We hire out and operate demolition equipment for building sites and furnace wrecking. Our crews still break concrete by hand in places where nobody should stand, so we need a remote-controlled demolition crawler with a hydraulic breaker.

1. Quantity: 60 machines a year.
2. Mass: 1.5-tonne class. It must not exceed 2,000 kg ready to work, because of our trailers and goods lifts.
3. Access: folded for travel, it passes an opening 2.0 m wide and 2.0 m high.
4. Working stance: at most 3.0 by 2.5 m on the ground.
5. Reach: at least 4.5 m from the turning centre to the tool's tip, all round from one set-up. The tool works level on a wall and upright on a floor.
6. Attachments: up to 160 kg at full reach. Our stock hangs on two 30 mm pins at 125 mm centres, with 104 mm between its ears. Supply a breaker for our 45 mm chisels with each machine.
7. Energy: no mains supply on site. It runs 5 hours at full power without a refill.
8. Travel: 2 km/h on the level, and up a 20 degree ramp.
9. Control: by radio from 50 m. A stop on the console, a stop on the machine or a lost signal must each halt all motion.
10. Surroundings: rain, concrete dust, and rubble falling on and into the machine.
11. Transport: points for crane lifting and for lashing to ISO 15818.
12. Upkeep: fuel, oil and engine checks without taking panels off. Site fitters carry hand tools and a grease gun only.

# The design

## What 160 kg at full reach does to a light machine

I plan on 1,595 kg with the breaker. For legs, travel and lifting I use 1.84 t, or 1.9 t with a 160 kg tool: the parts add up to about 1.77 t dry, plus fluids. Both are estimates.

The tool's centre of mass lies about 0.5 m beyond its pin. Two cases size most things:

- **Full reach.** Arm and tool together put about 10.6 kN m on the slewing ring.
- **Feed.** Pressing down 2.9 m ahead, the machine lifts its own front feet at about 15.6 kN × 1.35 m / 3.88 m = 5.4 kN. I take 5.5 kN; at 1.84 t it would be 6.3 kN.

## Stance, arm and energy

| Choice | Alternative at the brief's limits | Why it loses |
|---|---|---|
| Four folding outriggers | Tracks alone, tipping edge 0.595 m out | Arm and tool overturn with about 8.5 kN m against 7.6 holding: it tips |
| Three arm sections | Two of 1.32 m | With the same elbow stops, an upright chisel comes no nearer the centre than 2.3 m, against 2.1 m |
| Diesel, 18.4 kW | Battery: 15 kW × 5 h = 75 kWh, about 500 kg | Takes 1.84 t past 2 t, even with the engine gone |

The foot pins stand 0.98 m ahead of the centre and 1.17 m to each side. Over the nearer line about 12.6 kN m holds against 7.2, a margin of 1.7.

Raised, the legs leave the machine about 1.7 m wide. Splaying them 22 degrees widens the stance both ways from one hinge each.

## An arm that folds and still reaches

The sections are 730, 1,680 and 820 mm long. The joint stops keep the arm from straightening fully, so the reach to the tool pin is 745 + 730 cos 28° + 1,680 cos 11° + 820 = 3,859 mm. The level chisel adds 1,112 mm.

Each section is a welded box. The second has 8 mm sides, 166 mm deep at the lifting cylinder's pin. There 5.4 kN m on 64 cm³, with the pin hole taken out, gives 84 MPa. The feed bends it harder: 6.3 kN × 1.96 m = 12.4 kN m, or 193 MPa before the arm's weight is taken off. S355 yields at 355 MPa, but fatigue at the collar welds has yet to be worked out. Webs run to the root bosses, because slewing twists the boxes.

| Axis | Needs | Gives at 18 MPa |
|---|---|---|
| First section, 90/45 cylinder, pulling | 8.0 kN m | 85.9 kN × 0.120 m = 10.3 |
| Second section, 63/35 | 6.1 kN m | 56.1 × 0.159 = 8.9 |
| Third section, 63/35 | 2.3 kN m | 56.1 × 0.060 = 3.4 |
| Tool tilt, 50/30, pulling | 0.8 kN m | 2.3 in mid-travel; ends to be tested |
| Slew, 5 degrees out of level | 0.9 kN m | 550 N m × 67/14, less losses = 2.45 |
| Leg, two feet carrying all | 9.3 kN × 0.553 m = 5.1 kN m | 69.3 × 0.082 = 5.7 |
| Each track, 20 degree ramp | 0.6 kN m | 0.9 |

The levers for the first three rows are the shortest, at the outstretched end of travel. Load-holding valves on the cylinders act as brakes.

## Turning without end

All-round work rules out hoses that wind up, so a six-passage rotary union with a slip ring sits inside a four-point ball ring. At 1.84 t the feed puts up to 6.3 × 2.9 = 18 kN m on the ring. Its 24 M12 screws on the 375 mm circle then see 4 × 18 / (24 × 0.375) = 8 kN each, against a proof load of 70 kN for class 10.9. The ring's own rating for 18 kN m has to come from its maker. All the screws can be retightened from below.

## Keeping rubble and heat apart from machinery

The lifting cylinder lies in an open slot, into which the first section swings back. Steel walls shut the slot off, and its back slopes at 35 degrees so that rubble slides out at the front.

The fan pushes air through the cooler and a duct to the far door. Battery, controls and air cleaner sit behind a separate wall, with air slots of their own.

## Making sixty a year

Sixty sets don't repay casting patterns, so the structure is laser-cut plate. Bores are machined after welding, so weld distortion doesn't reach the pins.

| Pieces | Material | Process |
|---|---|---|
| Frame, carriers, legs, deck, arm | S355, mostly 6 to 15 mm | Laser, bend, weld, line bore |
| Hood, doors, slot walls, tanks | S235, mostly 3 mm | Laser, bend, weld, coat |
| Pins | 42CrMo4 | Turn, weld most to a flag, induction harden, grind |
| Bushes | Phosphor bronze | Turn, press in |
| Slew pinion | 16MnCr5 | Hob, broach, case harden |
| Sprockets | C45 | Laser, harden the teeth |
| Hose linings, tank gaskets | NBR | Laser |
| Control box gasket, battery mat | Closed-cell foam | Laser |

The arm brackets stand 150 mm apart round 147 mm of boss and bush flanges. This lets the arm go in despite weld scatter, and two 1 mm shims take up most of the gap.

Engine, pump, valves, cylinders, hub drives, ring, union, belts, rollers and breaker cell are bought. The pump gives 50 L/min at 18 MPa, which is 15 kW.

## Hoses that follow four joints

Six hoses run along the arm in rubber-lined clamps, with a free loop at each of the first two arm joints. Loops at the arm's foot and at the legs use SAE 100R16 hose, which bends tighter than the 2SC pressure hose used elsewhere. Four hoses end at a bulkhead plate on the second section, so a torn breaker or tilt hose is changed from there outward.

## Assembly and upkeep

Tracks go on the frame first, then carriers and legs. The deck is lowered with its ring, and the union enters from below. The first arm section, power pack, tanks and walls follow, then the hood and doors, the outer arm and the breaker. Hoses and wiring come last; doors, lids and belly plates come off again for them.

Hatches over the engine and both fillers open with a key. The doors hang on hooks while their screws are out. Every arm and leg pivot has a grease point.

## Check against the brief

| Need | Verdict |
|---|---|
| 1. 60 a year | Suits the processes; not costed |
| 2. At most 2,000 kg | 1,595 kg planned, about 1.84 t by parts and fluids; to be weighed |
| 3. 2.0 × 2.0 m opening | Met: about 1.7 m wide, 1.5 m high |
| 4. 3.0 × 2.5 m stance | Met: 2.59 × 2.21 m over the feet |
| 5. 4.5 m reach, level and upright | Met: 4.97 m, endless slew |
| 6. 160 kg, pins, 45 mm chisel | Pins met: 30 mm at 125 mm, with 103 mm over the bushes between 104 mm ears. The bore takes 45 mm, but the buyer must say whether his chisels have the 37 mm neck and keeper flat it needs, and his tools the 15 mm ears that suit the pins. Lift met by calculation for three joints; tilt ends and tipping to be tested |
| 7. 5 h | Met by calculation: 33 L usable / 5.5 L/h = 6 h |
| 8. 2 km/h, 20 degrees | 2.3 km/h; pull 12 kN against 8; stability on the ramp to be tested |
| 9. Radio and stops | 100 m receiver, two-channel stop relay; to be tested; the console and its stop aren't in the model yet and must be added |
| 10. Rain, dust, rubble | To be tested; for furnace work, the heat at the machine is to be asked of the buyer |
| 11. Lifting and lashing | Two 20 kN lifting eyes at 9 kN each, four lashing eyes; to be proof-loaded |
| 12. Upkeep | Three hatches give access, and hand tools suffice, except that the breaker's nitrogen needs a charging kit, which site fitters don't carry: the buyer must agree to have it charged in a workshop; reach to the engine's dipstick to be tested |

On its tracks alone it can tip with the arm out, so it travels folded. The need to enforce this is missed, as the model below has no lock for it. Before release it needs one that frees the arm only once all four feet have taken load, and legs and tracks only while the arm is folded, or while the operator holds an override to bring out a machine whose arm has failed. Three things have to be worked out first:

- **Feet.** Pressure in a leg's cylinder doesn't prove ground under the foot, because a leg driven to its stop over a hole holds pressure too. The feed also lifts the front feet in normal work, and that mustn't read as lost ground.
- **Wiring.** The legs' eight coils and their return leave at most three of the slip ring's twelve ways for the feet's signals.
- **Arm.** It has to be settled which joints show that the arm is folded, and how a failed sensor is found and keeps the lock shut.

Trade-offs I accept:

- Apart from that lock, the arm has no position sensors; the operator judges by eye.
- At full stroke the third section's cylinder clears the web above it by only about 5 mm.

A 6 mm gap under parts of the cooler duct's sides lets some hot air back. The sides must reach the deck there, and cooling at full power is to be tested.

design.py (build123d, millimetres) builds the pieces and their assembly, and ends with product, the parts list, where each made piece names the folder of its shop programs. Its other words: bodies: what moves as one, the first standing still; joins: how the copies of a body hold; joints: a tree, each at 0 in the pose drawn; stops: copies that meet at the end of a range; loops: pins that close a linkage; couples: gears, screws, belts and cables; cables: drawn only; order: each copy with the way it comes from, and how far; show: about six seconds of the product at work; yearly: how many are made in a year; spec: the ratings, loads, sizes and flows of such a product; drives: what moves each axis; tools: tool points with their payload. Part 1 of 7:

FILE: design.py
"""Remote-controlled demolition crawler: diesel-hydraulic, 1.5 t class, with a 45 mm side-plate breaker."""

import functools
import math

from build123d import *


# ---- Pose. The machine faces -y and stands on its outriggers. Arm angles are taken from the forward horizontal.
SLEW = -8
FIRST_ANGLE, SECOND_ANGLE, THIRD_ANGLE, TOOL_ANGLE = 98, 15.5, -47, -90
# The cylinders' stroke ends are the stops of arm and legs; each lies a degree at most beyond its range's end.
FIRST_RANGE = (28, 141)  # from the horizontal
SECOND_RANGE = (-108, -17)  # from the first section
THIRD_RANGE = (-101, 23)  # from the second section
TOOL_RANGE = (-100, 42)  # from the third section
LEG_RANGE = (-3, 104)  # from the leg as it stands
FOOT_RANGE = (-33, 12)  # from its sole to its toe on the leg

# ---- Pivots. A pinned place is (x, y, direction of the pin's flag).
PIN, MAIN_PIN = 30, 40
PIN_PLAY = 0.06  # H8/f7, off the pin
PIN_OUT = 3  # beyond the far plate
FLAG_RIM, FLAG_TIP, FLAG_BEVEL, CENTRE_HOLE = 11, 15, 3, 5
FLAG_T, FLAG_TAIL, FLAG_SCREW = {PIN: 8, MAIN_PIN: 10}, {PIN: 55, MAIN_PIN: 65}, {PIN: 8, MAIN_PIN: 10}
FLAG_STEP = 6  # the pin's end is so much thinner in the flag
GREASE_D, GREASE_CROSS, GREASE_PAST, NIPPLE_THREAD, NIPPLE_TAPPED = 9, 4, 3, 10, 9
SIDE_GAP = 2  # between a boss and its fork
BUSH_WALL, BUSH_FLANGE, BUSH_FLANGE_T, BUSH_PRESS = 4, 9, 1.5, 0.08
BUSH_CLOSES = 0.06  # a bush's bore is turned so much over size, and closes to H8 as it is pressed in
BOSS_D = {PIN: 56, MAIN_PIN: 68}
COLLAR_T = {PIN: 12, MAIN_PIN: 15}  # welded inside the plates in which a cylinder's pin bears
SET_SCREW, SET_SCREW_L, SET_SCREW_TIP, DIMPLE_D, DIMPLE_DEEP, DRILL_POINT = 8, 25, 5.5, 8.5, 3, 118  # it keeps a leg cylinder's flush base pin
WELD_GAP = 0.4  # between a tube and its hole, on the diameter
CLIP_GROOVE, CLIP_SLOT = 28.6, 1.6  # DIN 471 30 x 1.5
NUT_THREAD, NUT_THREAD_L, TOOL_WASHER_D, TOOL_WASHER_T = 24, 38, 58, 6
TOOL_HEAD, TOOL_HEAD_H, TOOL_FLATS, TOOL_PROUD = 44, 10, 36, 1
PIN_BAR_W, PIN_BAR_T, PIN_BAR_PLAY = 30, 8, 0.5  # between the tool pins' heads
CLEAR = {3: 3.4, 4: 4.5, 5: 5.5, 6: 6.6, 8: 9, 10: 11, 12: 13.5, 16: 17.5, 20: 22, 24: 26}  # ISO 273
CLINCH_HOLE = {4: 5.4, 6: 8.7}  # for self-clinching nuts
EDGE_BREAK = 0.3  # dressed off a plate's cut edges while it is flat

# ---- Arm. Each section has x along it from its root pivot, y toward its back, z toward the far side.
J2 = (745, 690, 215)  # forward of the slew axis, and above the ground
FIRST_L, SECOND_L, THIRD_L = 730, 1680, 820
THIRD_W, SECOND_W, FIRST_W, BRACKET_W = 100, 120, 144, 180
THIRD_T, SECOND_T, FIRST_T, BRACKET_T = 8, 8, 10, 15
WEB_T, WEB_R = 6, 14
J3, TOE, J2_ROD = (FIRST_L, 0, 180), (-105, -130, 20), (236, 42, 0)
PIVOT_SHIM_T, PIVOT_SHIM_PLAY = 1, 0.5  # the welded brackets leave 3 beside J2's bushes, and take as many shims as leave 0.3 to 1.3 of end play
J2_BASE = (-40, 700, 0)  # on the deck
FIRST_OUTLINE = [(*TOE[:2], 42), (20, -122, -150), (150, -112, -300), (320, -92, -600), (500, -70, -300), (FIRST_L, 0, 70), (660, 96, -120), (230, 92, -250), (0, 0, 54)]
FIRST_WEB = [(90, -75), (500, -58), (616, 72)]  # each web starts on its section's root boss; this one ends on the back plate
FIRST_BACK = [(42, -14), (330, -14), (430, 77), (630, 77)]  # it dips under the J2 rod's eye, and closes the box against the slew's twist down to the boss
GUIDE_FROM, GUIDE_TO, GUIDE_W, GUIDE_LIP, GUIDE_SCREWS = 38, 128, 56, 24, [(52, y) for y in (-11, 11)]  # from J3, on the first section's head
J4, J3_ROD, J4_BASE = (SECOND_L, 0, 182), (278, -90, 170), (920, -108, 185)
SECOND_OUTLINE = [(0, 0, 50), (60, -72, -80), (*J3_ROD[:2], 44), (400, -116, -150), (600, -126, -400), (*J4_BASE[:2], 46), (1075, -98, -220), (1400, -62, -900), (SECOND_L, 0, 43), (1480, 32, -500), (220, 32, -500)]
SECOND_TOP = (27.5, 1590, 20)  # from, to, inner face; it starts on the boss
SECOND_END = SECOND_TOP[1] - 10  # the web turns up to the top here, and shuts the box behind the fork against twist and rain
SECOND_WEB = [(310, -42), (352, -100), (800, -134), (862, -50), (SECOND_END, -20), (SECOND_END, SECOND_TOP[2])]  # it passes over the J3 rod's eye, and stays clear of the J4 cylinder at full stroke
DOUBLER_L = 150
BLOCK_AT, BLOCK_T, BLOCK_H, BLOCK_OUT, BLOCK_PITCH = (1360, -12), 15, 80, 84, 40  # the hoses' junction block
BULKHEAD_THREAD, BULKHEAD_HOLE, BULKHEAD_ENDS, SWIVEL_L = 18, 18.5, (17, -36), 40  # ISO 8434-1 bulkhead union 12 L, M18 x 1.5; it seals on its 24 degree cones
CLAMP_AT, CLAMP_INSIDE, CLAMP_OUT, CLAMP_W, CLAMP_FOOT = (610, -48), 96, 46, 20, 24
CLAMP_PITCH, CLAMP_STAGGER = 14, 10  # six hoses lie in two rows
LINER_GAP, LINER_GRIP = 1, 1  # a clamp's two rubber halves stand apart, and their seats are smaller than the hoses, so that its screws press on these
PAD_FROM, PAD_T = 62, 8  # the rubber saddle on the guide
STRAP_AT, STRAP_ANGLE = (404, 4), 140  # a second such clamp keeps the hoses on the first section, inside the slot
J4_ROD, J5_BASE, ROCKER_ROOT = (178, -126, 90), (95, 78, 255), (700, 4)
THIRD_OUTLINE = [(0, 0, 43), (72, -48, -60), (*J4_ROD[:2], 38), (268, -88, -70), (630, -54, -900), (THIRD_L, 0, 42), (700, 50, -200), (190, 50, -90), (*J5_BASE[:2], 36)]
THIRD_TOP = (20, 770, 36)  # it runs under the J5 cylinder's eye to the root boss
THIRD_WEB = [(268, -74), (630, -43), (772, -35)]
ROCKER_L, ROCKER_T, ROCKER_HEEL = 188, 10, (26, 49, 19)
LINK_FEED = 43  # the knee pin's outer grease holes lie so far from its middle, halfway along the link's bushes
LINK_L, LINK_T, LINK_BOW = 158, 15, 14

# ---- Breaker: x down from the arm pin, y forward.
LINK_PIN = (15, 124)
CHEEK_T, CELL_W, CELL_D, CELL_Y = 15, 104, 120, 78
CHEEK_OUTLINE = [(0, 0, 44), (64, -28, -60), (474, -28, -30), (520, 0, -30), (716, 0, -26), (716, 158, -26), (90, 158, -60), (*LINK_PIN, 44), (-14, 70, -50)]
STAY_AT, STAY_T, STAY_L, STAY_GAP = (84, 105), 12, 90, 1  # it is welded to the far cheek only, so that the cross bolts draw the near one onto the cell
CELL_STOPS, CELL_STOP_W, CELL_STOP_T, CELL_STOP_PLAY = {"Upper": (230, 266), "Lower": (594, 690)}, 16, 10, 1  # from and to, inside each cheek's front edge
CROSS_BOLT = 20
CROSS_BOLTS = [(241, 14)] + [(x, CELL_Y + y) for x in (622, 670) for y in (-41, 41)]
CELL_TOP, BACK_HEAD_END, BARREL_END, CELL_END = 150, 270, 540, 842
TIE_ROD, TIE_AT, TIE_END = 16, (42, 35), 590
PISTON_D, PISTON_LAND, PISTON_TOP, PISTON_STROKE = 42, 50, 235, 50
CHISEL_D, CHISEL_TOP, CHISEL_TIP, CHISEL_POINT, CHISEL_FLOAT = 45, 600, 1112, 70, 30
STRIKE = CHISEL_TOP - CHISEL_FLOAT  # where the piston meets the chisel that is pressed on the work
NECK_D, NECK_L, NECK_R, THRUST_BORE, THRUST_FROM = 37, 50, 3, 39, 605  # the 45 degree shoulder under the neck takes the feed into the thrust bush
TOOL_BUSH_D = 56
KEEPER_D, KEEPER_AT = 22, (772, -27)  # the cross pin that keeps the chisel: x, z
FLAT_D, FLAT_L = KEEPER_D + 0.4, CHISEL_FLOAT + 5  # the keeper only stops the chisel from falling out
FLAT_AT = KEEPER_AT[0] - CHISEL_TOP + FLAT_L / 2 + 0.2
KEEPER_SEAT, STOP_PIN_D, STOP_PIN_Y = 50, 8, -48  # from the chisel's axis
HEAD_HOLES, HEAD_HOLE_D, PUNCH_HOLE_D, PLUG_L = [(750, 34), (814, 30)], 12, 19, 8  # for grease, for the lower bush's roll pin, and to drive out the keeper; each has a dust plug
BREAKER_PORTS = (358, 396)  # G 1/2, in the rear face

# ---- Cylinders: bore, rod, tube, pin, base pin to the barrel's mouth, closed length, stroke, widths of the two eyes, place and width of the valve block.
CYLINDERS = {
    "J2": (90, 45, 104, MAIN_PIN, 539, 584, 400, 116, 92, 150, 60),
    "J3": (63, 35, 75, PIN, 542, 668, 408, 98, 78, 110, 50),
    "J4": (63, 35, 75, PIN, 525, 603, 373, 78, 58, 130, 50),
    "J5": (50, 30, 62, PIN, 455, 515, 252, 82, 68, 140, 50),
    "Leg": (70, 40, 80, PIN, 397, 437, 237, 88, 98, 230, 118),
}
EYE_WALL, CYLINDER_CAP, CYLINDER_GLAND, CYLINDER_PISTON = 12, 14, 50, 45
PIPE_D, PIPE_OUT, VALVE_L, VALVE_H, LEG_VALVE_H, J3_VALVE_L, PORT_PITCH = 12, 20, 50, 30, 40, 80, 44
PORT, PORT_DEEP = 16, 11  # ISO 6149 M16 x 1.5
HOSE_END_L, PORT_STAGGER = 52, 13
ELBOWS = {"Hose elbow": 32, "Tall hose elbow": 60, "Long hose elbow": 74, "Extra long hose elbow": 102}  # from the port's face to the hose's axis
LOW, TALL, LONG, EXTRA_LONG = ELBOWS.values()
CYLINDER_ENDS = {"J2": ["Hose elbow"] * 2, "J3": ["Hose end"] * 2, "J4": ["Hose elbow", "Tall hose elbow"], "J5": ["Tall hose elbow", "Hose elbow"], "Leg": ["Hose end"] * 2}
G_HALF = 20.955  # ISO 228 G 1/2

# ---- Hoses, by their outside diameters. The pressure hoses are EN 857 2SC, whose least bend radius is 75 at 13, 85 at 16, 90 at 19 and 130 at 21.
# Those that loop round the arm's foot and the legs' hinges are SAE 100R16, which bends to 50 at 13, 65 at 19 and 90 at 21
# Under the covers no bend is tighter than 100, 115, 130 and 180
HOSE, BREAKER_HOSE, GUARDED_HOSE, PRESSURE_HOSE, RETURN_HOSE, DRIVE_HOSE, LEG_HOSE, PILOT_HOSE = 19, 21, 23, 21, 25, 16, 13, 10
HOSE_STRAIGHT = 1.5  # diameters, behind each ferrule
ARM_HOSES = [HOSE] * 4 + [BREAKER_HOSE] * 2 + [HOSE] * 2  # from below in the slot: two each for J4, J5, the breaker and J3

# ---- Outriggers. A leg has x outward from its hinge and y up.
LEG_AT, LEG_SPLAY = (655, -775, 285), 22
CARRIER_W, CARRIER_T, CARRIER_R, LEG_W, LEG_T = 120, 15, 45, 144, 10
CARRIER_TOP, CARRIER_ARCH, CARRIER_LOW, CARRIER_FLAT, WING_ROOT = 455, 345, 290, (170, 350), -250
LEG_HINGE, LEG_BASE, LEG_ROD, FOOT_PIN = (0, 0, 345), (-80, 124), (535, -140, 165), (553, -225, 0)
LEG_OUTLINE = [(0, 0, 38), (*FOOT_PIN[:2], 36), (612, -132, -12), (578, -104, -12), (180, 58, -40), (-14, 56, -30)]
LEG_FLOOR = [(80, -60), (505, -233)]
LEG_CAP = [(545, -100), (572, -111), (601, -135), (594, -176)]
FOOT_L, FOOT_W, FOOT_T, FOOT_AHEAD, FOOT_EAR_T = 150, 186, 12, 22, 10
FOOT_TOE = (84, 98, 6, 8)  # ahead of the pin, height, thickness, lean in degrees
CARRIER_FLOOR_T, CARRIER_FLOOR_R, LID_T, LID_LIP, LID_END, LID_BOLTS = 8, 18, 6, 6, -205, range(-350, 351, 100)
LID_TAPPED, LID_DRILLED = 14, 18
CARRIER_BOLTS = [(x * s, z) for s in (-1, 1) for x, z in ((220, 374), (220, 412), (60, 393))]
LEG_CLIP_AT, LEG_CLIP_TILT, GUARD_WALL = (380, 400), 25, 3  # the screw of the clip that holds a leg's hoses behind the carrier, where they climb
CARRIER_EAR, WING_T, WING_FLOOR_Z, WING_TOP_Z, RIB_DRAIN = 33, 8, 300, 441, 12  # each wing is a closed box from the frame's side outward
EYE_Z, EYE_FOOT, EYE_OUT, EYE_D, EYE_RIM = 375, 80, 38, 30, 15  # ISO 15818 lashing eyes, 20 kN each; the machine is lifted by its arm brackets

# ---- Tracks. A track has x rearward from its middle and y up from its wheels' centres.
TRACK_X, TRACK_Z, BELT_W = 470, 235, 250
BELT_PITCH, BELT_LINKS, SPROCKET_TEETH = 52.5, 50, 18
BELT_IN, BELT_OUT, LUG_OUT = 138, 160, 175
HORN_H, HORN_IN, HORN_OUT, POCKET_L, POCKET_W = 22, 16, 40, 32, 28
PITCH_R = SPROCKET_TEETH * BELT_PITCH / math.tau
WHEEL_X = (BELT_LINKS - SPROCKET_TEETH) * BELT_PITCH / 4
WHEEL_T, SPROCKET_TIP = 25, 157
BEAM_W, BEAM_T, BEAM_H, BEAM_FRONT, BEAM_REAR = 180, 10, 120, -490, 255
ROOF = (-290, 250, 100, 8)  # from, to, underside, thickness
ROLLER_D, ROLLER_WAIST, ROLLER_TREAD, AXLE_D, AXLE_COLLAR, AXLE_BOLT, AXLE_TAPPED = 100, 54, 31, 35, 64, 16, 28
ROLLERS = [(x, ROLLER_D / 2 - BELT_IN) for x in (-210, 0, 200)]
IDLER_AT, IDLER_HUB = (-WHEEL_X, 0), 78
YOKE_W, YOKE_H, YOKE_T, YOKE_BACK, YOKE_BACK_T, YOKE_NOSE = 118, 80, 8, -262, 12, 40
RAIL, RAIL_PLAY = (-470, -300, 36, 12), 0.5  # from, to, width, thickness
GUIDE_BAR = 20  # square, in the corner under each rail; the yoke has 1 of play to either side
BULKHEAD_X, BULKHEAD_T, BULKHEAD_LOW, TENSIONER_BOLTS = 62, 12, -52, [(y, z) for y in (-24, 24) for z in (-22, 22)]
ACCESS_AT, ACCESS, ACCESS_T = (10, 25), (240, 130), 6
ACCESS_WINDOW = (170, 90)
RECOIL_L, RAM_OUT, ADJUSTER_D, VALVE_SEAT, VALVE_THREAD = 168, 30, 70, 38, 16  # the tensioner's spring, ram and grease cylinder; its valve faces the window's middle
SHIM_T = 1  # a shaft is two shims shorter than its fork, which takes as many as its weld and paint leave room for
HUB_D, HUB_FLANGE, HUB_CIRCLE, HUB_BOLTS, HUB_FLANGE_T = 140, 190, 168, 8, 14
SHROUD_R, SHROUD_T, SHROUD_W, SHROUD_FROM, SHROUD_WRAP = 100, 8, 82, 130, 225  # round a travel motor, as the flange of the plate that carries it
GUARD_T, GUARD_LUGS, GUARD_CIRCLE, GUARD_LUG_W, DRIVE_CLOCK = 5, (-135, -45, 0), 168, 24, 135  # the motor's ports point forward and up

# ---- Lower frame
FRAME_X, FRAME_Y, FRAME_TOP, FRAME_T, FRAME_TOP_T, FRAME_END_T = 250, 610, 450, 10, 12, 15
FRAME_LIP, FRAME_LOW, FRAME_NOSE, FRAME_KEEL = 12, 200, 335, 345
CROSS_TUBE, CROSS_AT, TUBE_VENT = (120, 80, 6, 12), (265, 255), 6
RIB_Y, RIB_H, RIB_T = 215, 60, 15  # across the frame, under the slewing ring
LEG_BANK_Y, LEG_BANK_BOLTS = -400, [(x, y) for x in (-85, 85) for y in (-25, 25)]
SIDE_WINDOWS, SIDE_WINDOW = [(-525, 385), (125, 328), (525, 385)], (100, 50)  # for the hoses of the front leg, the travel motor and the rear leg
KEY_HOLE, FRAME_DRAINS, FRAME_DRAIN_D = 16, [(x, 0) for x in (-120, 120)], 12  # to retighten the outer ring's screws; to let water out of the gear's room
BELLY_T, BELLY_W, BELLY_KNEE, BELLY_SLOPE, BELLY_RISE, BELLY_TABS, BELLY_DRAIN = 4, 476, 340, 30, 280, (60, 200), 20  # tabs: from the middle, and up the slope

# ---- Slew
RING_SEAT, DECK_SEAT, SEAT_T, SEAT_PLATE, SEAT_PLAY = (438, 346), (512, 428), 12, 15, 0.1  # outside and inside; each is recessed after welding, and centres its ring
SEAT_PIN = 5  # holes in its rim, on which it is pinned for welding and held for facing
RING_D, RACE_D, RACE_GAP, BALL_D, RING_H, RING_STEP, RING_TIP, RING_TAPPED = 486, 414, 1.5, 20, 45.5, 10.5, 326.5, 20  # the light series' size 414
INNER_CIRCLE, OUTER_CIRCLE, RING_BOLTS = 375, 460, 24
MODULE, RING_TEETH, PINION_TEETH, SHIFT, BACKLASH, PINION_W = 5, 67, 14, 0.5, 0.12, 45
PINION_Y = 129.7  # the centre distance of a pinion with that shift in an unshifted ring
SPLINE_TEETH, SPLINE_MODULE, SPLINE_ANGLE = 14, 25.4 / 12, 30  # ANSI B92.1, 1 1/4 inch, 12/24 pitch, side fit
HUB_SPLINE, SHAFT_SPLINE = (13.8, 16.2, 3.35), (13.3, 15.6, 3.28)  # least and greatest radius, and width on the pitch circle
PINION_WASHER_D = 46
MOTOR_PILOT, MOTOR_FLANGE, MOTOR_FLANGE_T, MOTOR_BOLT = 100, 120, 16, 47
UNION_D, UNION_SPIGOT, UNION_FLANGE, UNION_CIRCLE, UNION_FLANGE_T, UNION_HOLE, BOOT_GRIP = 110, 114, 164, 138, 14, 124, 1.5
TORQUE_T, TORQUE_Y, TORQUE_PIN, TORQUE_PIN_L, TORQUE_PIN_Z, TORQUE_PLAY = 8, -76, 16, 40, 580, 0.6  # a slotted plate turns the union's housing, and lets it float
TORQUE_PLATE, TORQUE_FLOAT = (144, 105), 4  # it also closes the slot between the arm's brackets, under the J2 cylinder
GEAR_NIPPLE = (0, -168)  # in the deck, over the ring's teeth
BRACKET_TAIL, WINDOW_AT, WINDOW = -215, (0, 51), (170, 70)  # the brackets reach the ring's rear bolts; the union's hoses pass their windows
LIFT_EYE, LIFT_EYE_D, LIFT_EYE_R, LIFT_EYE_FOOT = (210, 835), 35, 35, (290, 172)  # ISO 15818, 20 kN each: over the centre of mass with the arm folded, under the open slot
RING_Z = FRAME_TOP + SEAT_T
DECK_Z, DECK_T = RING_Z + RING_H + RING_STEP + SEAT_T, 15
FLOOR = DECK_Z + DECK_T

# ---- Body: x across, y rearward from the slew axis.
BODY_X, BODY_FRONT, BODY_REAR, BODY_TOP = 575, -630, 590, 1095
CREASE_Z, LEAN, CHAMFER_H, CHAMFER_ANGLE = 910, 100, 30, 40
SKIN, SKIN_R, SEAM = 3, 3, 2
SLOT_X, SLOT_END, SLOT_LIP = 128, 10, 28
DOOR_FRONT, DOOR_REAR, DOOR_TOP = -565, 525, 1045
TAB_W, TAB_H, TAB_T, TAB_HOLE = 40, 45, 8, 17
COVER_SCREW, COVER_HOLE = 8, 12  # the holes take up the weldments' errors
DOOR_BOLTS, DOOR_TOP_BOLTS, DOOR_TAB_Z, END_BOLTS = (-392, -197, 454), (-351, 124), 1012, (-211, 211)
HOOK_T, HOOK_THROAT, HOOK_NOSE, HOOK_H, HOOK_W = 5, 10, 15, 12, 8  # a door hangs on its outer deck tabs while its screws are out
LAMP_AT, LAMP, LAMP_BODY, LAMP_SCREW = (352, 745), (118, 76), (88, 54), 53
ENGINE_HATCH_AT, ENGINE_HATCH, FILLER_HATCH_AT, FILLER_HATCH, HATCH_LAP = (-145, 340), (380, 750), (355, -370), (290, 270), 25  # a hatch's size: across its hinges, and along them
ENGINE_HINGES, HINGE_GAP, HINGE_LAP, HINGE_PAD, HATCH_OPENS = (-310, -110, 110, 310), 2, 9, (28, 60), 180  # friction hinges hold a hatch where it is left
LATCH_IN, KEEPER, HATCH_LIP = 27, (16, 40, 10), (100, 24, 30)  # a cam lock's axis inside the opening; the block under which its cam turns; the finger lip's width, length and angle
EXHAUST_AT, EXHAUST_HOLE = (370, 435), 130
VENT, VENT_PITCH = (150, 10), 16  # slots in the rear, by which the fan draws its air
DUCT_SLOTS_AT, DUCT_SLOT, DUCT_SLOT_PITCH, DUCT_SLOT_COUNT = (374, 813), (135, 11), (148, 15), (2, 28)  # slots in the far door, all within the cooler's duct
BREATHER_SLOT, BREATHER_PITCH, BREATHER_ROWS, BAY_VENTS = (68, 8), 13, 5, [(-225, 720), (-145, 720)]  # slots in the far door, before the air cleaner and the battery
STOP_AT, ISOLATOR_AT, AERIAL_AT = (-200, 1015), (-290, 1015), (-365, 1015)  # in the rear wall: x, z

# ---- Under the covers
CRANK_Y, CRANK_Z = 400, 715
ENGINE_FEET, MOUNT_H, ENGINE_FOOT_T = [(x, y) for x in (-180, 60) for y in (-135, 135)], 30, 10
MOUNT_BASE, MOUNT_BOLTS = (120, 60, 3), [(-48, 0), (48, 0)]  # captive: a mount's snubbers stop it after 4 in any direction
FAN_X, FAN_Z, SHROUD_BORE, SHROUD_BOX, SHROUD_END = -345, 95, 336, 344, 110  # 16 clear of the blades' tips
FAN_GUARD_X, FAN_GUARD_T, FAN_GUARD_LOW, FAN_GUARD_HUB, FAN_GUARD_BACK = -307, 2, 162, 98, (-405, -372)  # its face; how far its sides and its top reach back
FAN_GUARD_SLOT, FAN_GUARD_PITCH, FAN_GUARD_SCREWS = (104, 8), 11, [(55, z) for z in (145, 385)]  # ISO 13857: a slot of 8 keeps a finger 20 away
BELL_X, PUMP_X, PUMP_PILOT, PUMP_BOLTS = 130, 180, 82.55, 106.4  # SAE A flange
SUMP_AT, SUMP_OPENING, SUMP_GUARD, SUMP_GUARD_FOOT, DRAIN_HOLE = (-80, CRANK_Y), (324, 184), (330, 190, 38), 30, 50  # the sump hangs through the deck
BELL_CIRCLE, EARTH_AT = 236, (-300, 250)
COOLER_AT, COOLER_FEET = (-450, CRANK_Y), [(-68, -120), (-68, 120), (0, -195)]
COOLER_W, COOLER_H, COOLER_BASE = 350, 490, 6
DUCT, DUCT_SCREWS, DUCT_SEAL = (-118, -24), [(-32, z) for z in (60, 440)], (9, 8, 6)  # from the door to the cooler; the seal's width, grip and bulb, which the door squeezes by a third
TANK_AT, TANK, TANK_BASE_T, TANK_TOP_T, TANK_EAR = (365, -420), (320, 300, 400), 5, 6, 26
TANK_FEET = [(x * (TANK[0] / 2 + TANK_EAR / 2 + 2), y) for x in (-1, 1) for y in (-110, 110)]
TANK_INSERT, TANK_INSERT_D, TANK_INSERT_BOLT, TANK_FILLER, FILLER_D, FILLER_BOLT = (38, -25), 70, 48, (-55, 20), 40, 32  # on the cover
TANK_COVER_AT, TANK_COVER, TANK_OPENING, TANK_GASKET_T, TANK_GASKET_SET = (0, 40), (220, 200), (180, 160), 2, 1.6  # to clean a tank; the gasket is squeezed by a fifth
TANK_DRAIN, DRAIN_THREAD, DRAIN_SOCKET, DRAIN_RING = (0, -110), 18, (30, 12, 26), (22, 1.5)  # DIN 908 plug, DIN 7603 ring; a socket's diameter, length and spigot
TANK_OUTLET, OUTLET_THREAD, OUTLET_SOCKET, SUCTION_HOSE = (103, 48), 48, (60, 20, 56), 44  # low in the rear wall; the bore of 32 gives 1 m/s
BANK_AT, BANK_SECTIONS, BANK_PITCH, BANK_FEET = (420, -32), 9, 36, [(x, y) for x in (-40, 40) for y in (-203, 203)]
BATTERY_AT, BATTERY, STRAP_W, STRAP_FOOT = (-385, -185), (238, 129, 200), 30, 36
TRAY_LIP = 25
BATTERY_MAT, MAT_SET = (230, 120, 12), 8  # the strap's feet seat on the tray, and the battery squeezes the foam under it by a third
WEIGHT_AT, WEIGHT, WEIGHT_PLATES, WEIGHT_BOLTS = (390, 385), (300, 340, 25), 3, [(0, -130), (0, 130)]
BOX_AT, BOX, BOX_LIP, BOX_Z, PANEL = (-355, 30), (380, 230, 100), 30, FLOOR + 20, (370, 206, 6)
GASKET_T, LID_STOP = 3, (15, 2, 8)  # the lid seats on ISO 8738 washers, and squeezes the foam by a third
BOX_FEET = [(x, y) for x in (-170, 170) for y in (-65, 65)]
BOX_LID_BOLTS = [(x, y * (BOX[1] / 2 + BOX_LIP - 12)) for x in (-165, 0, 165) for y in (-1, 1)]
BOX_GLANDS, GLAND_Z, GLAND_D = (-150, -105, -60, 50, 95, 140), 58, 25
BOARD, BOARD_T, BOARD_HOLES, BOARD_LIFT = (150, 100), 1.6, [(x, y) for x in (-70, 0, 70) for y in (-45, 45)], 10
BOARD_PLUGS = {"coils": (0, -32), "supply": (48, 36), "bus": (-48, 38)}
BOARDS_AT, RECEIVER_AT, RELAY_AT, FUSES_AT = [(-80, -35), (80, -35)], (-100, 65), (10, 65), (105, 65)
MODULE_EARS = 42
STABILISER_AT, STABILISER, STABILISER_SCREWS = (20, 830), (100, 80, 40), [(-60, 0), (60, 0)]  # on the left wall
CLEANER_AT, CLEANER_SCREWS, INTAKE_X = (-375, 90, 938), (22, 108), -205  # the air cleaner hangs on the bay wall, on its cold side
SNORKEL_Y, SNORKEL_D, SNORKEL_CUFF = -30, 110, 8  # it draws through its own slots in the far door, which squeezes its cuff by a third
PIPE_TOP, TAIL_PIPE_D, FLAP_PIVOT, RAIN_COLLAR = 1078, 56, (40, -1), (170, 1040, 1076)  # the collar's diameter, floor and rim

# ---- The black walls of the arm's slot, and the wall that parts the engine from battery, control box and air cleaner
WALL_X, WALL_HEIGHT, WALL_FOOT, WALL_RELIEF = 134, 1086, 28, 10
BACK_WALL = [(-143.5, FLOOR), (-143.5, 866), (17.5, 980), (17.5, WALL_HEIGHT)]  # its middle line; rubble slides off it and out of the slot's front
BRACKET_NOTCH, BARREL_NOTCH, PIPE_NOTCH = (BRACKET_W + 4, 740), (116, 760), (24, 836)  # width, and height of the top or of its centre
WALL_FOOT_END, WALL_SCREWS, BAY_FOOT, BAY_SCREWS = -150, (-540, -385, -230), (-385, -150), (-360, -180)
BAY_Y, BAY_END, BAY_LINTEL = 214, -418, 1043
SLOT_WINDOW_AT, SLOT_WINDOW, WALL_WINDOW = (-260, 685), (190, 230, 25), (170, 70)
LEFT_WINDOWS, BAY_WINDOWS = [(165, 938, 90), (105, 705, 0)], [(-205, 985, 90), (-255, 740, 0)]  # place and angle
SLOT_CLAMP_AT, SLOT_CLAMP, SLOT_PITCH = (-585, 680), (196, 39), 24

UP = (Align.CENTER, Align.CENTER, Align.MIN)


# ================================================================ Sketching


def polar(r, angle, about=(0, 0)):
    return about[0] + r * math.cos(math.radians(angle)), about[1] + r * math.sin(math.radians(angle))


def bolt_circle(d, count, start=0.5):
    return [polar(d / 2, (k + start) * 360 / count) for k in range(count)]


def moved(points, by):
    return [(x + by[0], y + by[1]) for x, y in points]


def contour(*marks):
    """A plate's outline, anticlockwise. (x, y) is a corner, (x, y, -r) a corner blended with r, (x, y, r) an eye that the outline runs round."""
    marks = [(Vector(m[0], m[1]), m[2] if len(m) > 2 else 0) for m in marks]
    normals = []
    for (a, ra), (b, rb) in zip(marks, marks[1:] + marks[:1]):
        normals.append(math.atan2((b - a).Y, (b - a).X) - math.acos((max(ra, 0) - max(rb, 0)) / (b - a).length))
    arcs = []
    for k, (centre, r) in enumerate(marks):
        start, turn = normals[k - 1], (normals[k] - normals[k - 1]) % math.tau
        if r < 0:
            turn -= math.tau * (turn > math.pi)
            r = math.copysign(r, turn)
            centre = centre - Vector(math.cos(start + turn / 2), math.sin(start + turn / 2)) * (r / math.cos(turn / 2))
        arcs.append([centre + Vector(math.cos(start + f * turn), math.sin(start + f * turn)) * r for f in (0, 0.5, 1)])
    edges = []
    for arc, following in zip(arcs, arcs[1:] + arcs[:1]):
        if (arc[0] - arc[2]).length > 1e-6:
            edges.append(Edge.make_three_point_arc(*arc))
        edges.append(Edge.make_line(arc[2], following[0]))
    return Face(Wire(edges))


def bent(path, t, r):
    """The section of a bent plate: its middle line through the corners of path, its thickness and its inside radius."""
    points = [Vector(p) for p in path]
    ways = [(b - a).normalized() for a, b in zip(points, points[1:])]
    right, left = [], []
    for point, a, b in zip(points, ways[:1] + ways, ways + ways[-1:]):
        out = Vector(a.Y + b.Y, -a.X - b.X) * (t / 2 / (1 + a.dot(b)))
        turn = a.cross(b).Z
        for side, p, outer in ((right, point + out, turn > 0), (left, point - out, turn < 0)):
            side.append((p.X, p.Y, -(r + t * outer) if abs(turn) > 1e-9 else 0))
    return contour(*right, *left[::-1])


def holes(points, d):
    """Round holes in the open sketch."""
    with Locations(*[tuple(p[:2]) for p in points]):
        Circle(d / 2, mode=Mode.SUBTRACT)


def pin_holes(places, d):
    """A pin's bore, and the tapped hole for its flag."""
    holes(places, d)
    holes([polar(FLAG_TAIL[d], p[2], p) for p in places], FLAG_SCREW[d])


def cut_edges(plate, t):
    """Where the cut faces of a plate of that thickness meet its two sides, round holes apart."""
    normals = {}
    for face in plate.faces():
        for edge in face.edges():
            normals.setdefault(edge, []).append(face.normal_at(edge @ 0.5))
    return ShapeList(edge for edge, n in normals.items() if abs(n[0].dot(n[-1])) < 0.1 and not edge.is_closed and abs(edge.length - t) > 0.01)


def block(x0, x1, y0, y1, z0, z1, mode=Mode.ADD):
    with Locations(((x0 + x1) / 2, (y0 + y1) / 2, (z0 + z1) / 2)):
        Box(abs(x1 - x0), abs(y1 - y0), abs(z1 - z0), mode=mode)


def round_bar(a, b, d, mode=Mode.ADD):
    a, b = Vector(a), Vector(b)
    with Locations(Plane(a, z_dir=b - a)):
        Cylinder(d / 2, (b - a).length, align=UP, mode=mode)


def bore(a, b, d):
    round_bar(a, b, d, Mode.SUBTRACT)


def turned(*profile):
    """A half section (r, z) for revolving about z."""
    return Plane.XZ * Face(Wire.make_polygon([Vector(r, z) for r, z in profile]))


def involute_wheel(teeth, root, tip, thickness, module=MODULE, angle=20):
    """The outline of a spur wheel or spline with a tooth on +x; thickness is taken on the pitch circle."""
    pitch = module * teeth / 2
    base = pitch * math.cos(math.radians(angle))
    involute = lambda r: math.tan(a := math.acos(min(base / r, 1))) - a
    half = lambda r: math.degrees(thickness / 2 / pitch + involute(pitch) - involute(r))
    low, step, edges = max(root, base), 360 / teeth, []
    radii = [low + (tip - low) * f for f in (0, 0.1, 0.3, 0.6, 1)]
    for k in range(teeth):
        rising, falling = ([Vector(polar(r, k * step + s * half(r))) for r in radii][::-s] for s in (-1, 1))
        foot, next_foot = polar(root, k * step + half(root)), polar(root, (k + 1) * step - half(root))
        edges += [Edge.make_three_point_arc(*rising[:3]), Edge.make_three_point_arc(*rising[2:]), Edge.make_three_point_arc(rising[-1], polar(tip, k * step), falling[0])]
        edges += [Edge.make_three_point_arc(*falling[:3]), Edge.make_three_point_arc(*falling[2:]), Edge.make_three_point_arc(foot, polar(root, (k + 0.5) * step), next_foot)]
        if root < base:
            edges += [Edge.make_line(falling[-1], foot), Edge.make_line(next_foot, polar(base, (k + 1) * step - half(base)))]
    return Face(Wire(edges))


def frame(origin, x, z):
    return Plane(origin, x_dir=x, z_dir=z).location


# ================================================================ Frames

UPPER = Rot(0, 0, SLEW)
ARM = UPPER * frame((0, 0, 0), (0, -1, 0), (-1, 0, 0))
FIRST = ARM * Pos(*J2[:2]) * Rot(0, 0, FIRST_ANGLE)
SECOND = FIRST * Pos(FIRST_L, 0) * Rot(0, 0, SECOND_ANGLE - FIRST_ANGLE)
THIRD = SECOND * Pos(SECOND_L, 0) * Rot(0, 0, THIRD_ANGLE - SECOND_ANGLE)
TOOL = THIRD * Pos(THIRD_L, 0) * Rot(0, 0, TOOL_ANGLE - THIRD_ANGLE)
FLIP = Rot(180, 0, 0)

LINK_FOOT = polar(math.hypot(*LINK_PIN), TOOL_ANGLE - THIRD_ANGLE + math.degrees(math.atan2(LINK_PIN[1], LINK_PIN[0])), (THIRD_L, 0))
DIAGONAL = math.dist(ROCKER_ROOT, LINK_FOOT)
ROCKER_ANGLE = math.degrees(math.atan2(LINK_FOOT[1] - ROCKER_ROOT[1], LINK_FOOT[0] - ROCKER_ROOT[0]) + math.acos((ROCKER_L**2 + DIAGONAL**2 - LINK_L**2) / (2 * ROCKER_L * DIAGONAL)))
KNEE = polar(ROCKER_L, ROCKER_ANGLE, ROCKER_ROOT)
ROCKER = THIRD * Pos(*ROCKER_ROOT) * Rot(0, 0, ROCKER_ANGLE)
LINK = THIRD * Pos(*KNEE) * Rot(0, 0, math.degrees(math.atan2(LINK_FOOT[1] - KNEE[1], LINK_FOOT[0] - KNEE[0])))
ROCKER_PINS = [(0, 0, 25), (ROCKER_L, 0, 162)]
ROCKER_W = THIRD_W + 2 * SIDE_GAP + 2 * ROCKER_T
FOOT_OVER = LEG_W + 2 * SIDE_GAP + 2 * FOOT_EAR_T
FOOT_SOLE = -LEG_AT[2] - FOOT_PIN[1]
TOOL_W = CELL_W + 2 * CHEEK_T


def leg_frame(side):
    """The front leg on that side."""
    out = Vector(side * math.cos(math.radians(LEG_SPLAY)), -math.sin(math.radians(LEG_SPLAY)))
    return frame((side * LEG_AT[0], *LEG_AT[1:]), out, out.cross(Vector(0, 0, 1)))


def spot(place, x=0, y=0, z=0):
    return tuple(round(v, 4) for v in (place * Pos(x, y, z)).position)


def way(place, x, y, z):
    return tuple(round(v, 7) for v in ((place * Pos(x, y, z)).position - place.position).normalized())


def wing_point(along, across):
    """In plan, a point of the right front leg's frame."""
    return tuple((leg_frame(1) * Pos(along, 0, across)).position)[:2]


def carrier_corner(across):
    """In plan, where a line along the carrier turns into its wing."""
    y = -FRAME_Y - CARRIER_W / 2 - across
    x0, y0 = wing_point(0, across)
    return x0 - (y - y0) / math.tan(math.radians(LEG_SPLAY)), y


# ================================================================ Pivots


def grease_feeds(grip, clipped):
    """Where grease comes out along a pin. The clipped pins also feed the link's bushes."""
    return [grip / 2 + k * LINK_FEED for k in ((-1, 0, 1) if clipped else (0,))]


def flag_pin(d, grip, clipped=False):
    """A ground pin from its flag (z = 0) through grip, with a greaseway from the far end."""
    r, end, stub, t, feeds = (d - PIN_PLAY) / 2, grip + PIN_OUT + 3 * clipped, (d - FLAG_STEP) / 2, FLAG_T[d], grease_feeds(grip, clipped)
    with BuildPart() as pin:
        revolve(turned((0, CENTRE_HOLE / 2 - t), (CENTRE_HOLE / 2, -t), (stub - FLAG_BEVEL, -t), (stub, FLAG_BEVEL - t), (stub, 0), (r, 0), (r, end - 2), (r - 1, end), (0, end)), Axis.Z)
        if clipped:
            revolve(turned((CLIP_GROOVE / 2, grip), (d, grip), (d, grip + CLIP_SLOT), (CLIP_GROOVE / 2, grip + CLIP_SLOT)), Axis.Z, mode=Mode.SUBTRACT)
        bore((0, 0, end), (0, 0, feeds[0] - GREASE_PAST), GREASE_D)
        bore((0, 0, end), (0, 0, end - NIPPLE_TAPPED), NIPPLE_THREAD)
        for z in feeds:
            bore((0, 0, z), (0, d, z), GREASE_CROSS)
    return pin.part


def make_foot_pivot_pin():
    return flag_pin(MAIN_PIN, BRACKET_W)


def make_main_pin():
    return flag_pin(MAIN_PIN, FIRST_W)


def make_long_pin():
    return flag_pin(PIN, FIRST_W)


def make_middle_pin():
    return flag_pin(PIN, SECOND_W)


def make_short_pin():
    return flag_pin(PIN, THIRD_W)


def make_rocker_pin():
    return flag_pin(PIN, ROCKER_W, clipped=True)


def make_pad_pin():
    return flag_pin(PIN, FOOT_OVER)


def make_leg_base_pin():
    """Flush at both ends, because the raised leg passes over them. The set screw's dimple faces +y"""
    r, end, at = (PIN - PIN_PLAY) / 2, CARRIER_W / 2, (CARRIER_W - CARRIER_T) / 2
    point = DIMPLE_D / 2 / math.tan(math.radians(DRILL_POINT / 2))
    with BuildPart() as pin:
        revolve(turned((0, CENTRE_HOLE / 2 - end), (CENTRE_HOLE / 2, -end), (r - 1, -end), (r, 2 - end), (r, end - 2), (r - 1, end), (CENTRE_HOLE / 2, end), (0, end - CENTRE_HOLE / 2)), Axis.Z)
        dimple = Plane((0, PIN / 2, at), z_dir=(0, 1, 0))
        revolve(dimple * turned((0, 0), (0, -DIMPLE_DEEP - point), (DIMPLE_D / 2, -DIMPLE_DEEP), (DIMPLE_D / 2, 0)), Axis(dimple.origin, dimple.z_dir), mode=Mode.SUBTRACT)
    return pin.part


def make_tool_pin():
    """Head at z = 0 on the far side. Washer and nut seat on its shoulder, so that they can't draw the cheeks onto the bushes."""
    r, thread, head, shoulder = (PIN - PIN_PLAY) / 2, NUT_THREAD / 2, TOOL_HEAD / 2, TOOL_W + TOOL_PROUD
    end = shoulder + NUT_THREAD_L
    with BuildPart() as pin:
        revolve(turned((0, -TOOL_HEAD_H), (head - 1, -TOOL_HEAD_H), (head, 1 - TOOL_HEAD_H), (head, 0), (r, 0), (r, shoulder - 0.5), (r - 0.5, shoulder), (thread, shoulder), (thread, end - 2), (thread - 2, end), (0, end)), Axis.Z)
        for side in (-1, 1):  # flats, by which the bar keeps it from turning
            block(side * TOOL_FLATS / 2, side * TOOL_HEAD, -head, head, -TOOL_HEAD_H, 0, Mode.SUBTRACT)
        bore((0, 0, -TOOL_HEAD_H), (0, 0, TOOL_W / 2 + GREASE_PAST), GREASE_D)
        bore((0, 0, -TOOL_HEAD_H), (0, 0, NIPPLE_TAPPED - TOOL_HEAD_H), NIPPLE_THREAD)
        bore((0, 0, TOOL_W / 2), (0, PIN, TOOL_W / 2), GREASE_CROSS)
    return pin.part


def make_tool_washer():
    with BuildPart() as washer:
        with BuildSketch():
            Circle(TOOL_WASHER_D / 2)
            holes([(0, 0)], NUT_THREAD + 0.5)
        extrude(amount=TOOL_WASHER_T)
    return washer.part


def flag(d):
    with BuildPart() as plate:
        with BuildSketch():
            add(contour((0, 0, d / 2 + FLAG_RIM), (FLAG_TAIL[d], 0, FLAG_TIP)))
            holes([(0, 0)], d - FLAG_STEP + WELD_GAP)
            holes([(FLAG_TAIL[d], 0)], CLEAR[FLAG_SCREW[d]])
        extrude(amount=FLAG_T[d])
    return plate.part


def make_flag():
    return flag(PIN)


def make_main_flag():
    return flag(MAIN_PIN)


def bush(d, length):
    """Pressed in toward -z; its flange lies on z = 0 and takes the thrust."""
    r, seat, rim = (d + BUSH_CLOSES) / 2, d / 2 + BUSH_WALL + BUSH_PRESS / 2, d / 2 + BUSH_FLANGE
    top = [(seat, 0), (rim, 0), (rim, BUSH_FLANGE_T), (r + 0.8, BUSH_FLANGE_T), (r, BUSH_FLANGE_T - 0.8)]
    with BuildPart() as sleeve:
        revolve(turned((r, 0.8 - length), (r + 0.8, -length), (seat - 0.5, -length), (seat, 1.5 - length), *top), Axis.Z)
    return sleeve.part


def make_bush():
    return bush(PIN, PIN)


def make_main_bush():
    return bush(MAIN_PIN, MAIN_PIN)


def make_link_bush():
    return bush(PIN, LINK_T)


def make_pivot_shim():
    with BuildPart() as shim:  # as large as the bush's flange
        with BuildSketch():
            Circle(MAIN_PIN / 2 + BUSH_FLANGE)
            holes([(0, 0)], MAIN_PIN + PIVOT_SHIM_PLAY)
        extrude(amount=PIVOT_SHIM_T)
    return shim.part


def boss(d, length):
    """A tube that is welded through both side plates and then bored for its bushes."""
    r, out, end = d / 2 + BUSH_WALL, BOSS_D[d] / 2, length / 2
    with BuildPart() as tube:
        revolve(turned((r + 0.5, -end), (out - 1, -end), (out, 1 - end), (out, end - 1), (out - 1, end), (r + 0.5, end), (r, end - 0.5), (r, 0.5 - end)), Axis.Z)
    return tube.part


def make_first_boss():
    return boss(MAIN_PIN, FIRST_W)


def make_second_boss():
    return boss(MAIN_PIN, SECOND_W)


def make_third_boss():
    return boss(MAIN_PIN, THIRD_W)


def make_short_boss():
    return boss(PIN, THIRD_W)


def make_carrier_boss():
    return boss(PIN, CARRIER_W)


def make_leg_boss():
    return boss(PIN, LEG_W)


def collar(d):
    """It is welded to a side plate, and bored in line with it."""
    with BuildPart() as ring:
        with BuildSketch():
            Circle(BOSS_D[d] / 2)
            holes([(0, 0)], d)
        extrude(amount=COLLAR_T[d])
    return ring.part


def make_pin_collar():
    return collar(PIN)


def make_main_collar():
    return collar(MAIN_PIN)


# ================================================================ Arm


def web(path, width):
    with BuildPart() as plate:
        with BuildSketch():
            add(bent(path, WEB_T, WEB_R))
        extrude(amount=width / 2, both=True)
    return plate.part


def rooted_web(path, width):
    """A web that starts square on the root boss, so that the box is closed against twist right up to its pivot"""
    return web([Vector(path[0]).normalized() * BOSS_D[MAIN_PIN] / 2, *path], width)


def strip(length, width, t):
    with BuildPart() as plate:
        with BuildSketch():
            Rectangle(length, width)
        extrude(amount=t)
    return plate.part


def strap_screws():
    return [polar(side * (CLAMP_INSIDE / 2 + SKIN + CLAMP_FOOT / 2), STRAP_ANGLE, STRAP_AT) for side in (-1, 1)]

def make_first_side(dressed=True):
    with BuildPart() as plate:
        with BuildSketch():
            add(contour(*FIRST_OUTLINE))
            holes([(0, 0)], BOSS_D[MAIN_PIN] + WELD_GAP)
            pin_holes([J3, J2_ROD], MAIN_PIN)
            pin_holes([TOE], PIN)
            holes(moved(GUIDE_SCREWS, J3) + strap_screws(), 8)
        extrude(amount=FIRST_T)
        if dressed:
            chamfer(cut_edges(plate, FIRST_T), EDGE_BREAK)
    return plate.part


def make_first_web():
    return rooted_web(FIRST_WEB, FIRST_W - 2 * FIRST_T)


def make_first_back():
    return web(FIRST_BACK, FIRST_W - 2 * FIRST_T)


def make_hose_guide():
    """Its lip keeps the hoses from riding over the first section's head."""
    with BuildPart() as guide:
        with BuildSketch(Plane.XZ):
            add(bent([(GUIDE_FROM, SKIN / 2), (GUIDE_TO, SKIN / 2), (GUIDE_TO, GUIDE_LIP)], SKIN, SKIN_R))
        extrude(amount=GUIDE_W / 2, both=True)
        for x, y in GUIDE_SCREWS:
            bore((x, y, 0), (x, y, SKIN), CLEAR[8])
    return guide.part


def clamp_screws():
    return [(CLAMP_AT[0], CLAMP_AT[1] + side * (CLAMP_INSIDE / 2 + SKIN + CLAMP_FOOT / 2)) for side in (-1, 1)]


def make_second_side(dressed=True):
    with BuildPart() as plate:
        with BuildSketch():
            add(contour(*SECOND_OUTLINE))
            holes([(0, 0)], BOSS_D[MAIN_PIN] + WELD_GAP)
            pin_holes([J4], MAIN_PIN)
            pin_holes([J3_ROD, J4_BASE], PIN)
            holes(clamp_screws(), 8)
        extrude(amount=SECOND_T)
        if dressed:
            chamfer(cut_edges(plate, SECOND_T), EDGE_BREAK)
    return plate.part


def make_second_top():
    return strip(SECOND_TOP[1] - SECOND_TOP[0], SECOND_W - 2 * SECOND_T, WEB_T)


def make_second_web():
    return rooted_web(SECOND_WEB, SECOND_W - 2 * SECOND_T)


def make_fork_doubler():
    with BuildPart() as plate:
        with BuildSketch():
            add(contour((0, 0, 36), (-DOUBLER_L + 20, -4, 20)))
            pin_holes([(0, 0, J4[2])], MAIN_PIN)
        extrude(amount=(FIRST_W - SECOND_W) / 2)
    return plate.part


def block_ports():
    """In the junction block: along the section's y, and out from its side."""
    return [(y * BLOCK_PITCH / 2, BLOCK_OUT / 2 + 2 + out * BLOCK_PITCH / 2) for y in (1, -1) for out in (-1, 1)]


def make_junction_block():
    with BuildPart() as plate:
        with BuildSketch():
            add(contour((-BLOCK_H / 2, 0), (BLOCK_H / 2, 0), (BLOCK_H / 2, BLOCK_OUT, -16), (-BLOCK_H / 2, BLOCK_OUT, -16)))
            holes(block_ports(), BULKHEAD_HOLE)
        extrude(amount=BLOCK_T)
    return plate.part


def hat(inside, height, foot, width, hole):
    """A strap over something inside wide and height high, with a screw in each foot."""
    x, end = (inside + SKIN) / 2, inside / 2 + SKIN + foot
    with BuildPart() as strap:
        with BuildSketch(Plane.XZ):
            add(bent([(-end, SKIN / 2), (-x, SKIN / 2), (-x, height + SKIN / 2), (x, height + SKIN / 2), (x, SKIN / 2), (end, SKIN / 2)], SKIN, SKIN_R))
        extrude(amount=width / 2, both=True)
        for side in (-1, 1):
            bore((side * (end - foot / 2), 0, 0), (side * (end - foot / 2), 0, SKIN), hole)
    return strap.part


def make_hose_clamp():
    return hat(CLAMP_INSIDE, CLAMP_OUT, CLAMP_FOOT, CLAMP_W, CLEAR[8])


def make_slot_clamp():
    return hat(*SLOT_CLAMP, CLAMP_FOOT, CLAMP_W, CLINCH_HOLE[6])


def clamp_seats():
    """The hoses' places in a clamp on the arm: across it, and out from the side plate."""
    return [((k - 2.5) * CLAMP_PITCH, CLAMP_OUT / 2 + CLAMP_STAGGER * (1 if k % 2 else -1)) for k in range(6)]


def slot_seats():
    return [((k - 3.5) * SLOT_PITCH, SLOT_CLAMP[1] / 2) for k in range(8)]


def liner(inside, height, seats, upper=True):
    """One half of a clamp's rubber. The halves part along a line through the hoses' middles"""
    parting = [(x, y + (LINER_GAP if upper else -LINER_GAP) / 2) for x, y in [(-inside / 2, seats[0][1]), *seats, (inside / 2, seats[-1][1])]]
    back = [(side * inside / 2, height, -SKIN_R - 1) if upper else (side * inside / 2, 0) for side in (1, -1)]
    with BuildPart() as rubber:
        with BuildSketch():
            add(contour(*(parting + back)[:: 1 if upper else -1]))
            for seat, d in zip(seats, ARM_HOSES):
                holes([seat], d - LINER_GRIP)
        extrude(amount=CLAMP_W)
    return rubber.part


def make_clamp_liner():
    return liner(CLAMP_INSIDE, CLAMP_OUT, clamp_seats())


def make_clamp_bed():
    return liner(CLAMP_INSIDE, CLAMP_OUT, clamp_seats(), upper=False)


def make_slot_clamp_liner():
    return liner(*SLOT_CLAMP, slot_seats())


def make_guide_pad():
    """Two lie side by side on the guide, and cover its lip's edge."""
    lip, face, top = GUIDE_TO - SKIN / 2, SKIN + PAD_T, GUIDE_LIP + 4
    with BuildPart() as pad:
        with BuildSketch():
            add(contour((PAD_FROM, SKIN), (lip, SKIN, -SKIN_R), (lip, top), (lip - 14, top, -5), (lip - 26, face, -12), (PAD_FROM, face, -5)))
        extrude(amount=CLAMP_W)
    return pad.part


def make_third_side(dressed=True):
    with BuildPart() as plate:
        with BuildSketch():
            add(contour(*THIRD_OUTLINE))
            holes([(0, 0)], BOSS_D[MAIN_PIN] + WELD_GAP)
            holes([ROCKER_ROOT, (THIRD_L, 0)], BOSS_D[PIN] + WELD_GAP)
            pin_holes([J4_ROD, J5_BASE], PIN)
        extrude(amount=THIRD_T)
        if dressed:
            chamfer(cut_edges(plate, THIRD_T), EDGE_BREAK)
    return plate.part


def make_third_top():
    return strip(THIRD_TOP[1] - THIRD_TOP[0], THIRD_W - 2 * THIRD_T, WEB_T)


def make_third_web():
    return rooted_web(THIRD_WEB, THIRD_W - 2 * THIRD_T)


def make_rocker():
    with BuildPart() as plate:
        with BuildSketch():
            add(contour((0, 0, 30), (ROCKER_L / 2, 8, -110), (ROCKER_L, 0, 30), (140, 48, -80), ROCKER_HEEL))
            pin_holes(ROCKER_PINS, PIN)
        extrude(amount=ROCKER_T)
    return plate.part


def make_link_plate():
    with BuildPart() as plate:
        with BuildSketch():
            add(contour((0, 0, 32), (LINK_L / 2, LINK_BOW - 40, -110), (LINK_L, 0, 39), (LINK_L / 2, LINK_BOW + 38, -150)))
            holes([(0, 0)], PIN + 2 * BUSH_WALL)
            holes([(LINK_L, 0)], BOSS_D[PIN] + WELD_GAP)
        extrude(amount=LINK_T)
    return plate.part


# ================================================================ Breaker. The cell's pieces lie along the breaker's x, about the chisel's axis.


def make_breaker_cheek(dressed=True):
    with BuildPart() as plate:
        with BuildSketch():
            add(contour(*CHEEK_OUTLINE))
            holes([(0, 0), LINK_PIN], PIN)
            holes(CROSS_BOLTS, CLEAR[CROSS_BOLT])
        extrude(amount=CHEEK_T)
        if dressed:
            chamfer(cut_edges(plate, CHEEK_T), EDGE_BREAK)
    return plate.part


def make_breaker_stay():
    return strip(STAY_L, CELL_W - STAY_GAP, STAY_T)


def cell_stop(start, end):
    return strip(end - start, CELL_STOP_W, CELL_STOP_T)


def make_upper_cell_stop():
    return cell_stop(*CELL_STOPS["Upper"])


def make_lower_cell_stop():
    return cell_stop(*CELL_STOPS["Lower"])


def make_pin_bar():
    return strip(round(math.hypot(*LINK_PIN) - TOOL_FLATS - 2 * PIN_BAR_PLAY), PIN_BAR_W, PIN_BAR_T)


def tie_places():
    return [(y * TIE_AT[0], z * TIE_AT[1]) for y in (-1, 1) for z in (-1, 1)]


def cell_block(x0, x1, tied_to):
    """A length of the cell along x, with the holes of the tie rods and cross bolts."""
    with BuildPart() as length:
        block(x0, x1, -CELL_D / 2, CELL_D / 2, -CELL_W / 2, CELL_W / 2)
        chamfer(length.edges().filter_by(Axis.X), 3)
        for y, z in tie_places():
            bore((x0, y, z), (tied_to, y, z), TIE_ROD + 0.4)
        for x, y in CROSS_BOLTS:
            if x0 < x < x1:
                bore((x, y - CELL_Y, -CELL_W), (x, y - CELL_Y, CELL_W), CROSS_BOLT + 0.4)
    return length.part


def make_back_head():
    with BuildPart() as head:
        add(cell_block(CELL_TOP, BACK_HEAD_END, BACK_HEAD_END))
        bore((CELL_TOP + 22, 0, 0), (BACK_HEAD_END, 0, 0), 66)  # nitrogen, 12 bar
        round_bar((CELL_TOP - 14, 0, 0), (CELL_TOP, 0, 0), 22)  # charging valve
    return head.part


def make_breaker_barrel():
    rear = -CELL_D / 2
    with BuildPart() as barrel:
        add(cell_block(BACK_HEAD_END, BARREL_END, BARREL_END))
        bore((BACK_HEAD_END, 0, 0), (BARREL_END, 0, 0), PISTON_D + 0.1)
        bore((BACK_HEAD_END + 35, 0, 0), (BARREL_END - 45, 0, 0), PISTON_LAND + 0.1)
        bore((BACK_HEAD_END + 15, rear + 18, 0), (BARREL_END - 50, rear + 18, 0), 14)  # control valve and its gallery
        for x in (BACK_HEAD_END + 42, BARREL_END - 56):
            bore((x, rear + 18, 0), (x, 0, 0), 9)
        for x in BREAKER_PORTS:
            bore((x, rear, 0), (x, rear + 14, 0), G_HALF)
    return barrel.part


def make_front_head():
    x, z = KEEPER_AT
    with BuildPart() as head:
        add(cell_block(BARREL_END, CELL_END, TIE_END))
        bore((BARREL_END, 0, 0), (CELL_END, 0, 0), PISTON_D + 4)
        bore((THRUST_FROM, 0, 0), (CELL_END, 0, 0), TOOL_BUSH_D - 6)
        for start, end in ((THRUST_FROM, x - 62), (x + 16, CELL_END)):
            bore((start, 0, 0), (end, 0, 0), TOOL_BUSH_D)
        bore((x, -CELL_D / 2, z), (x, KEEPER_SEAT, z), KEEPER_D + 0.2)
        bore((x, 0, z), (x, CELL_D / 2, z), PUNCH_HOLE_D)
        bore((x, STOP_PIN_Y, -CELL_W / 2), (x, STOP_PIN_Y, CELL_W / 2), STOP_PIN_D)  # through, for a punch
        for x, z in HEAD_HOLES:
            bore((x, CELL_D / 2 - 12, z), (x, CELL_D / 2, z), HEAD_HOLE_D)
    return head.part


def make_dust_plug(d):
    with BuildPart() as plug:
        shank(d, PLUG_L)
        revolve(turned((0, 0), (d / 2 + 1.5, 0), (d / 2, 1.5), (0, 1.5)), Axis.Z)
    return plug.part


def make_tool_bushes():
    x = KEEPER_AT[0]
    with BuildPart() as bushes:
        round_bar((x + 16, 0, 0), (CELL_END, 0, 0), TOOL_BUSH_D)
        bore((x, 0, 0), (CELL_END, 0, 0), CHISEL_D + 0.3)
    return bushes.part


def make_thrust_bush():
    """Its cone is the chisel's upper stop, and its end bears on the step in the front head"""
    cone = lambda d: (d / 2, STRIKE + NECK_L + (d - NECK_D) / 2)
    end, r, out = KEEPER_AT[0] - 62, (CHISEL_D + 0.3) / 2, TOOL_BUSH_D / 2
    with BuildPart() as sleeve:
        revolve(Plane.YZ * turned((THRUST_BORE / 2, THRUST_FROM), (out, THRUST_FROM), (out, end), (r, end), cone(2 * r), cone(THRUST_BORE)), Axis.X)
    return sleeve.part


def make_tie_rod():
    with BuildPart() as rod:
        round_bar((CELL_TOP - 30, 0, 0), (TIE_END, 0, 0), TIE_ROD)
        with BuildSketch(Plane.YZ.offset(CELL_TOP)):
            RegularPolygon(12, 6, major_radius=False)
        extrude(amount=-24)
    return rod.part


def make_breaker_piston():
    with BuildPart() as piston:
        round_bar((PISTON_TOP, 0, 0), (STRIKE, 0, 0), PISTON_D)
        for start in (BACK_HEAD_END + 40 + PISTON_STROKE, BARREL_END - 105):  # two lands
            round_bar((start, 0, 0), (start + 55, 0, 0), PISTON_LAND)
    return piston.part


def make_chisel():
    """Along z from its striking face."""
    r, neck, length = CHISEL_D / 2, NECK_D / 2, CHISEL_TIP - CHISEL_TOP
    with BuildPart() as chisel:
        with BuildSketch(Plane.XZ):
            add(contour((0, 0), (neck - 1, 0), (neck, 1), (neck, NECK_L, -NECK_R), (r, NECK_L + r - neck), (r, length - CHISEL_POINT), (4, length), (0, length)))
        revolve(axis=Axis.Z)
        with BuildSketch(Plane.XZ):  # the flat in which the keeper rides
            with Locations((KEEPER_AT[1], FLAT_AT)):
                SlotCenterToCenter(FLAT_L, FLAT_D, rotation=90)
        extrude(amount=r, both=True, mode=Mode.SUBTRACT)
    return chisel.part
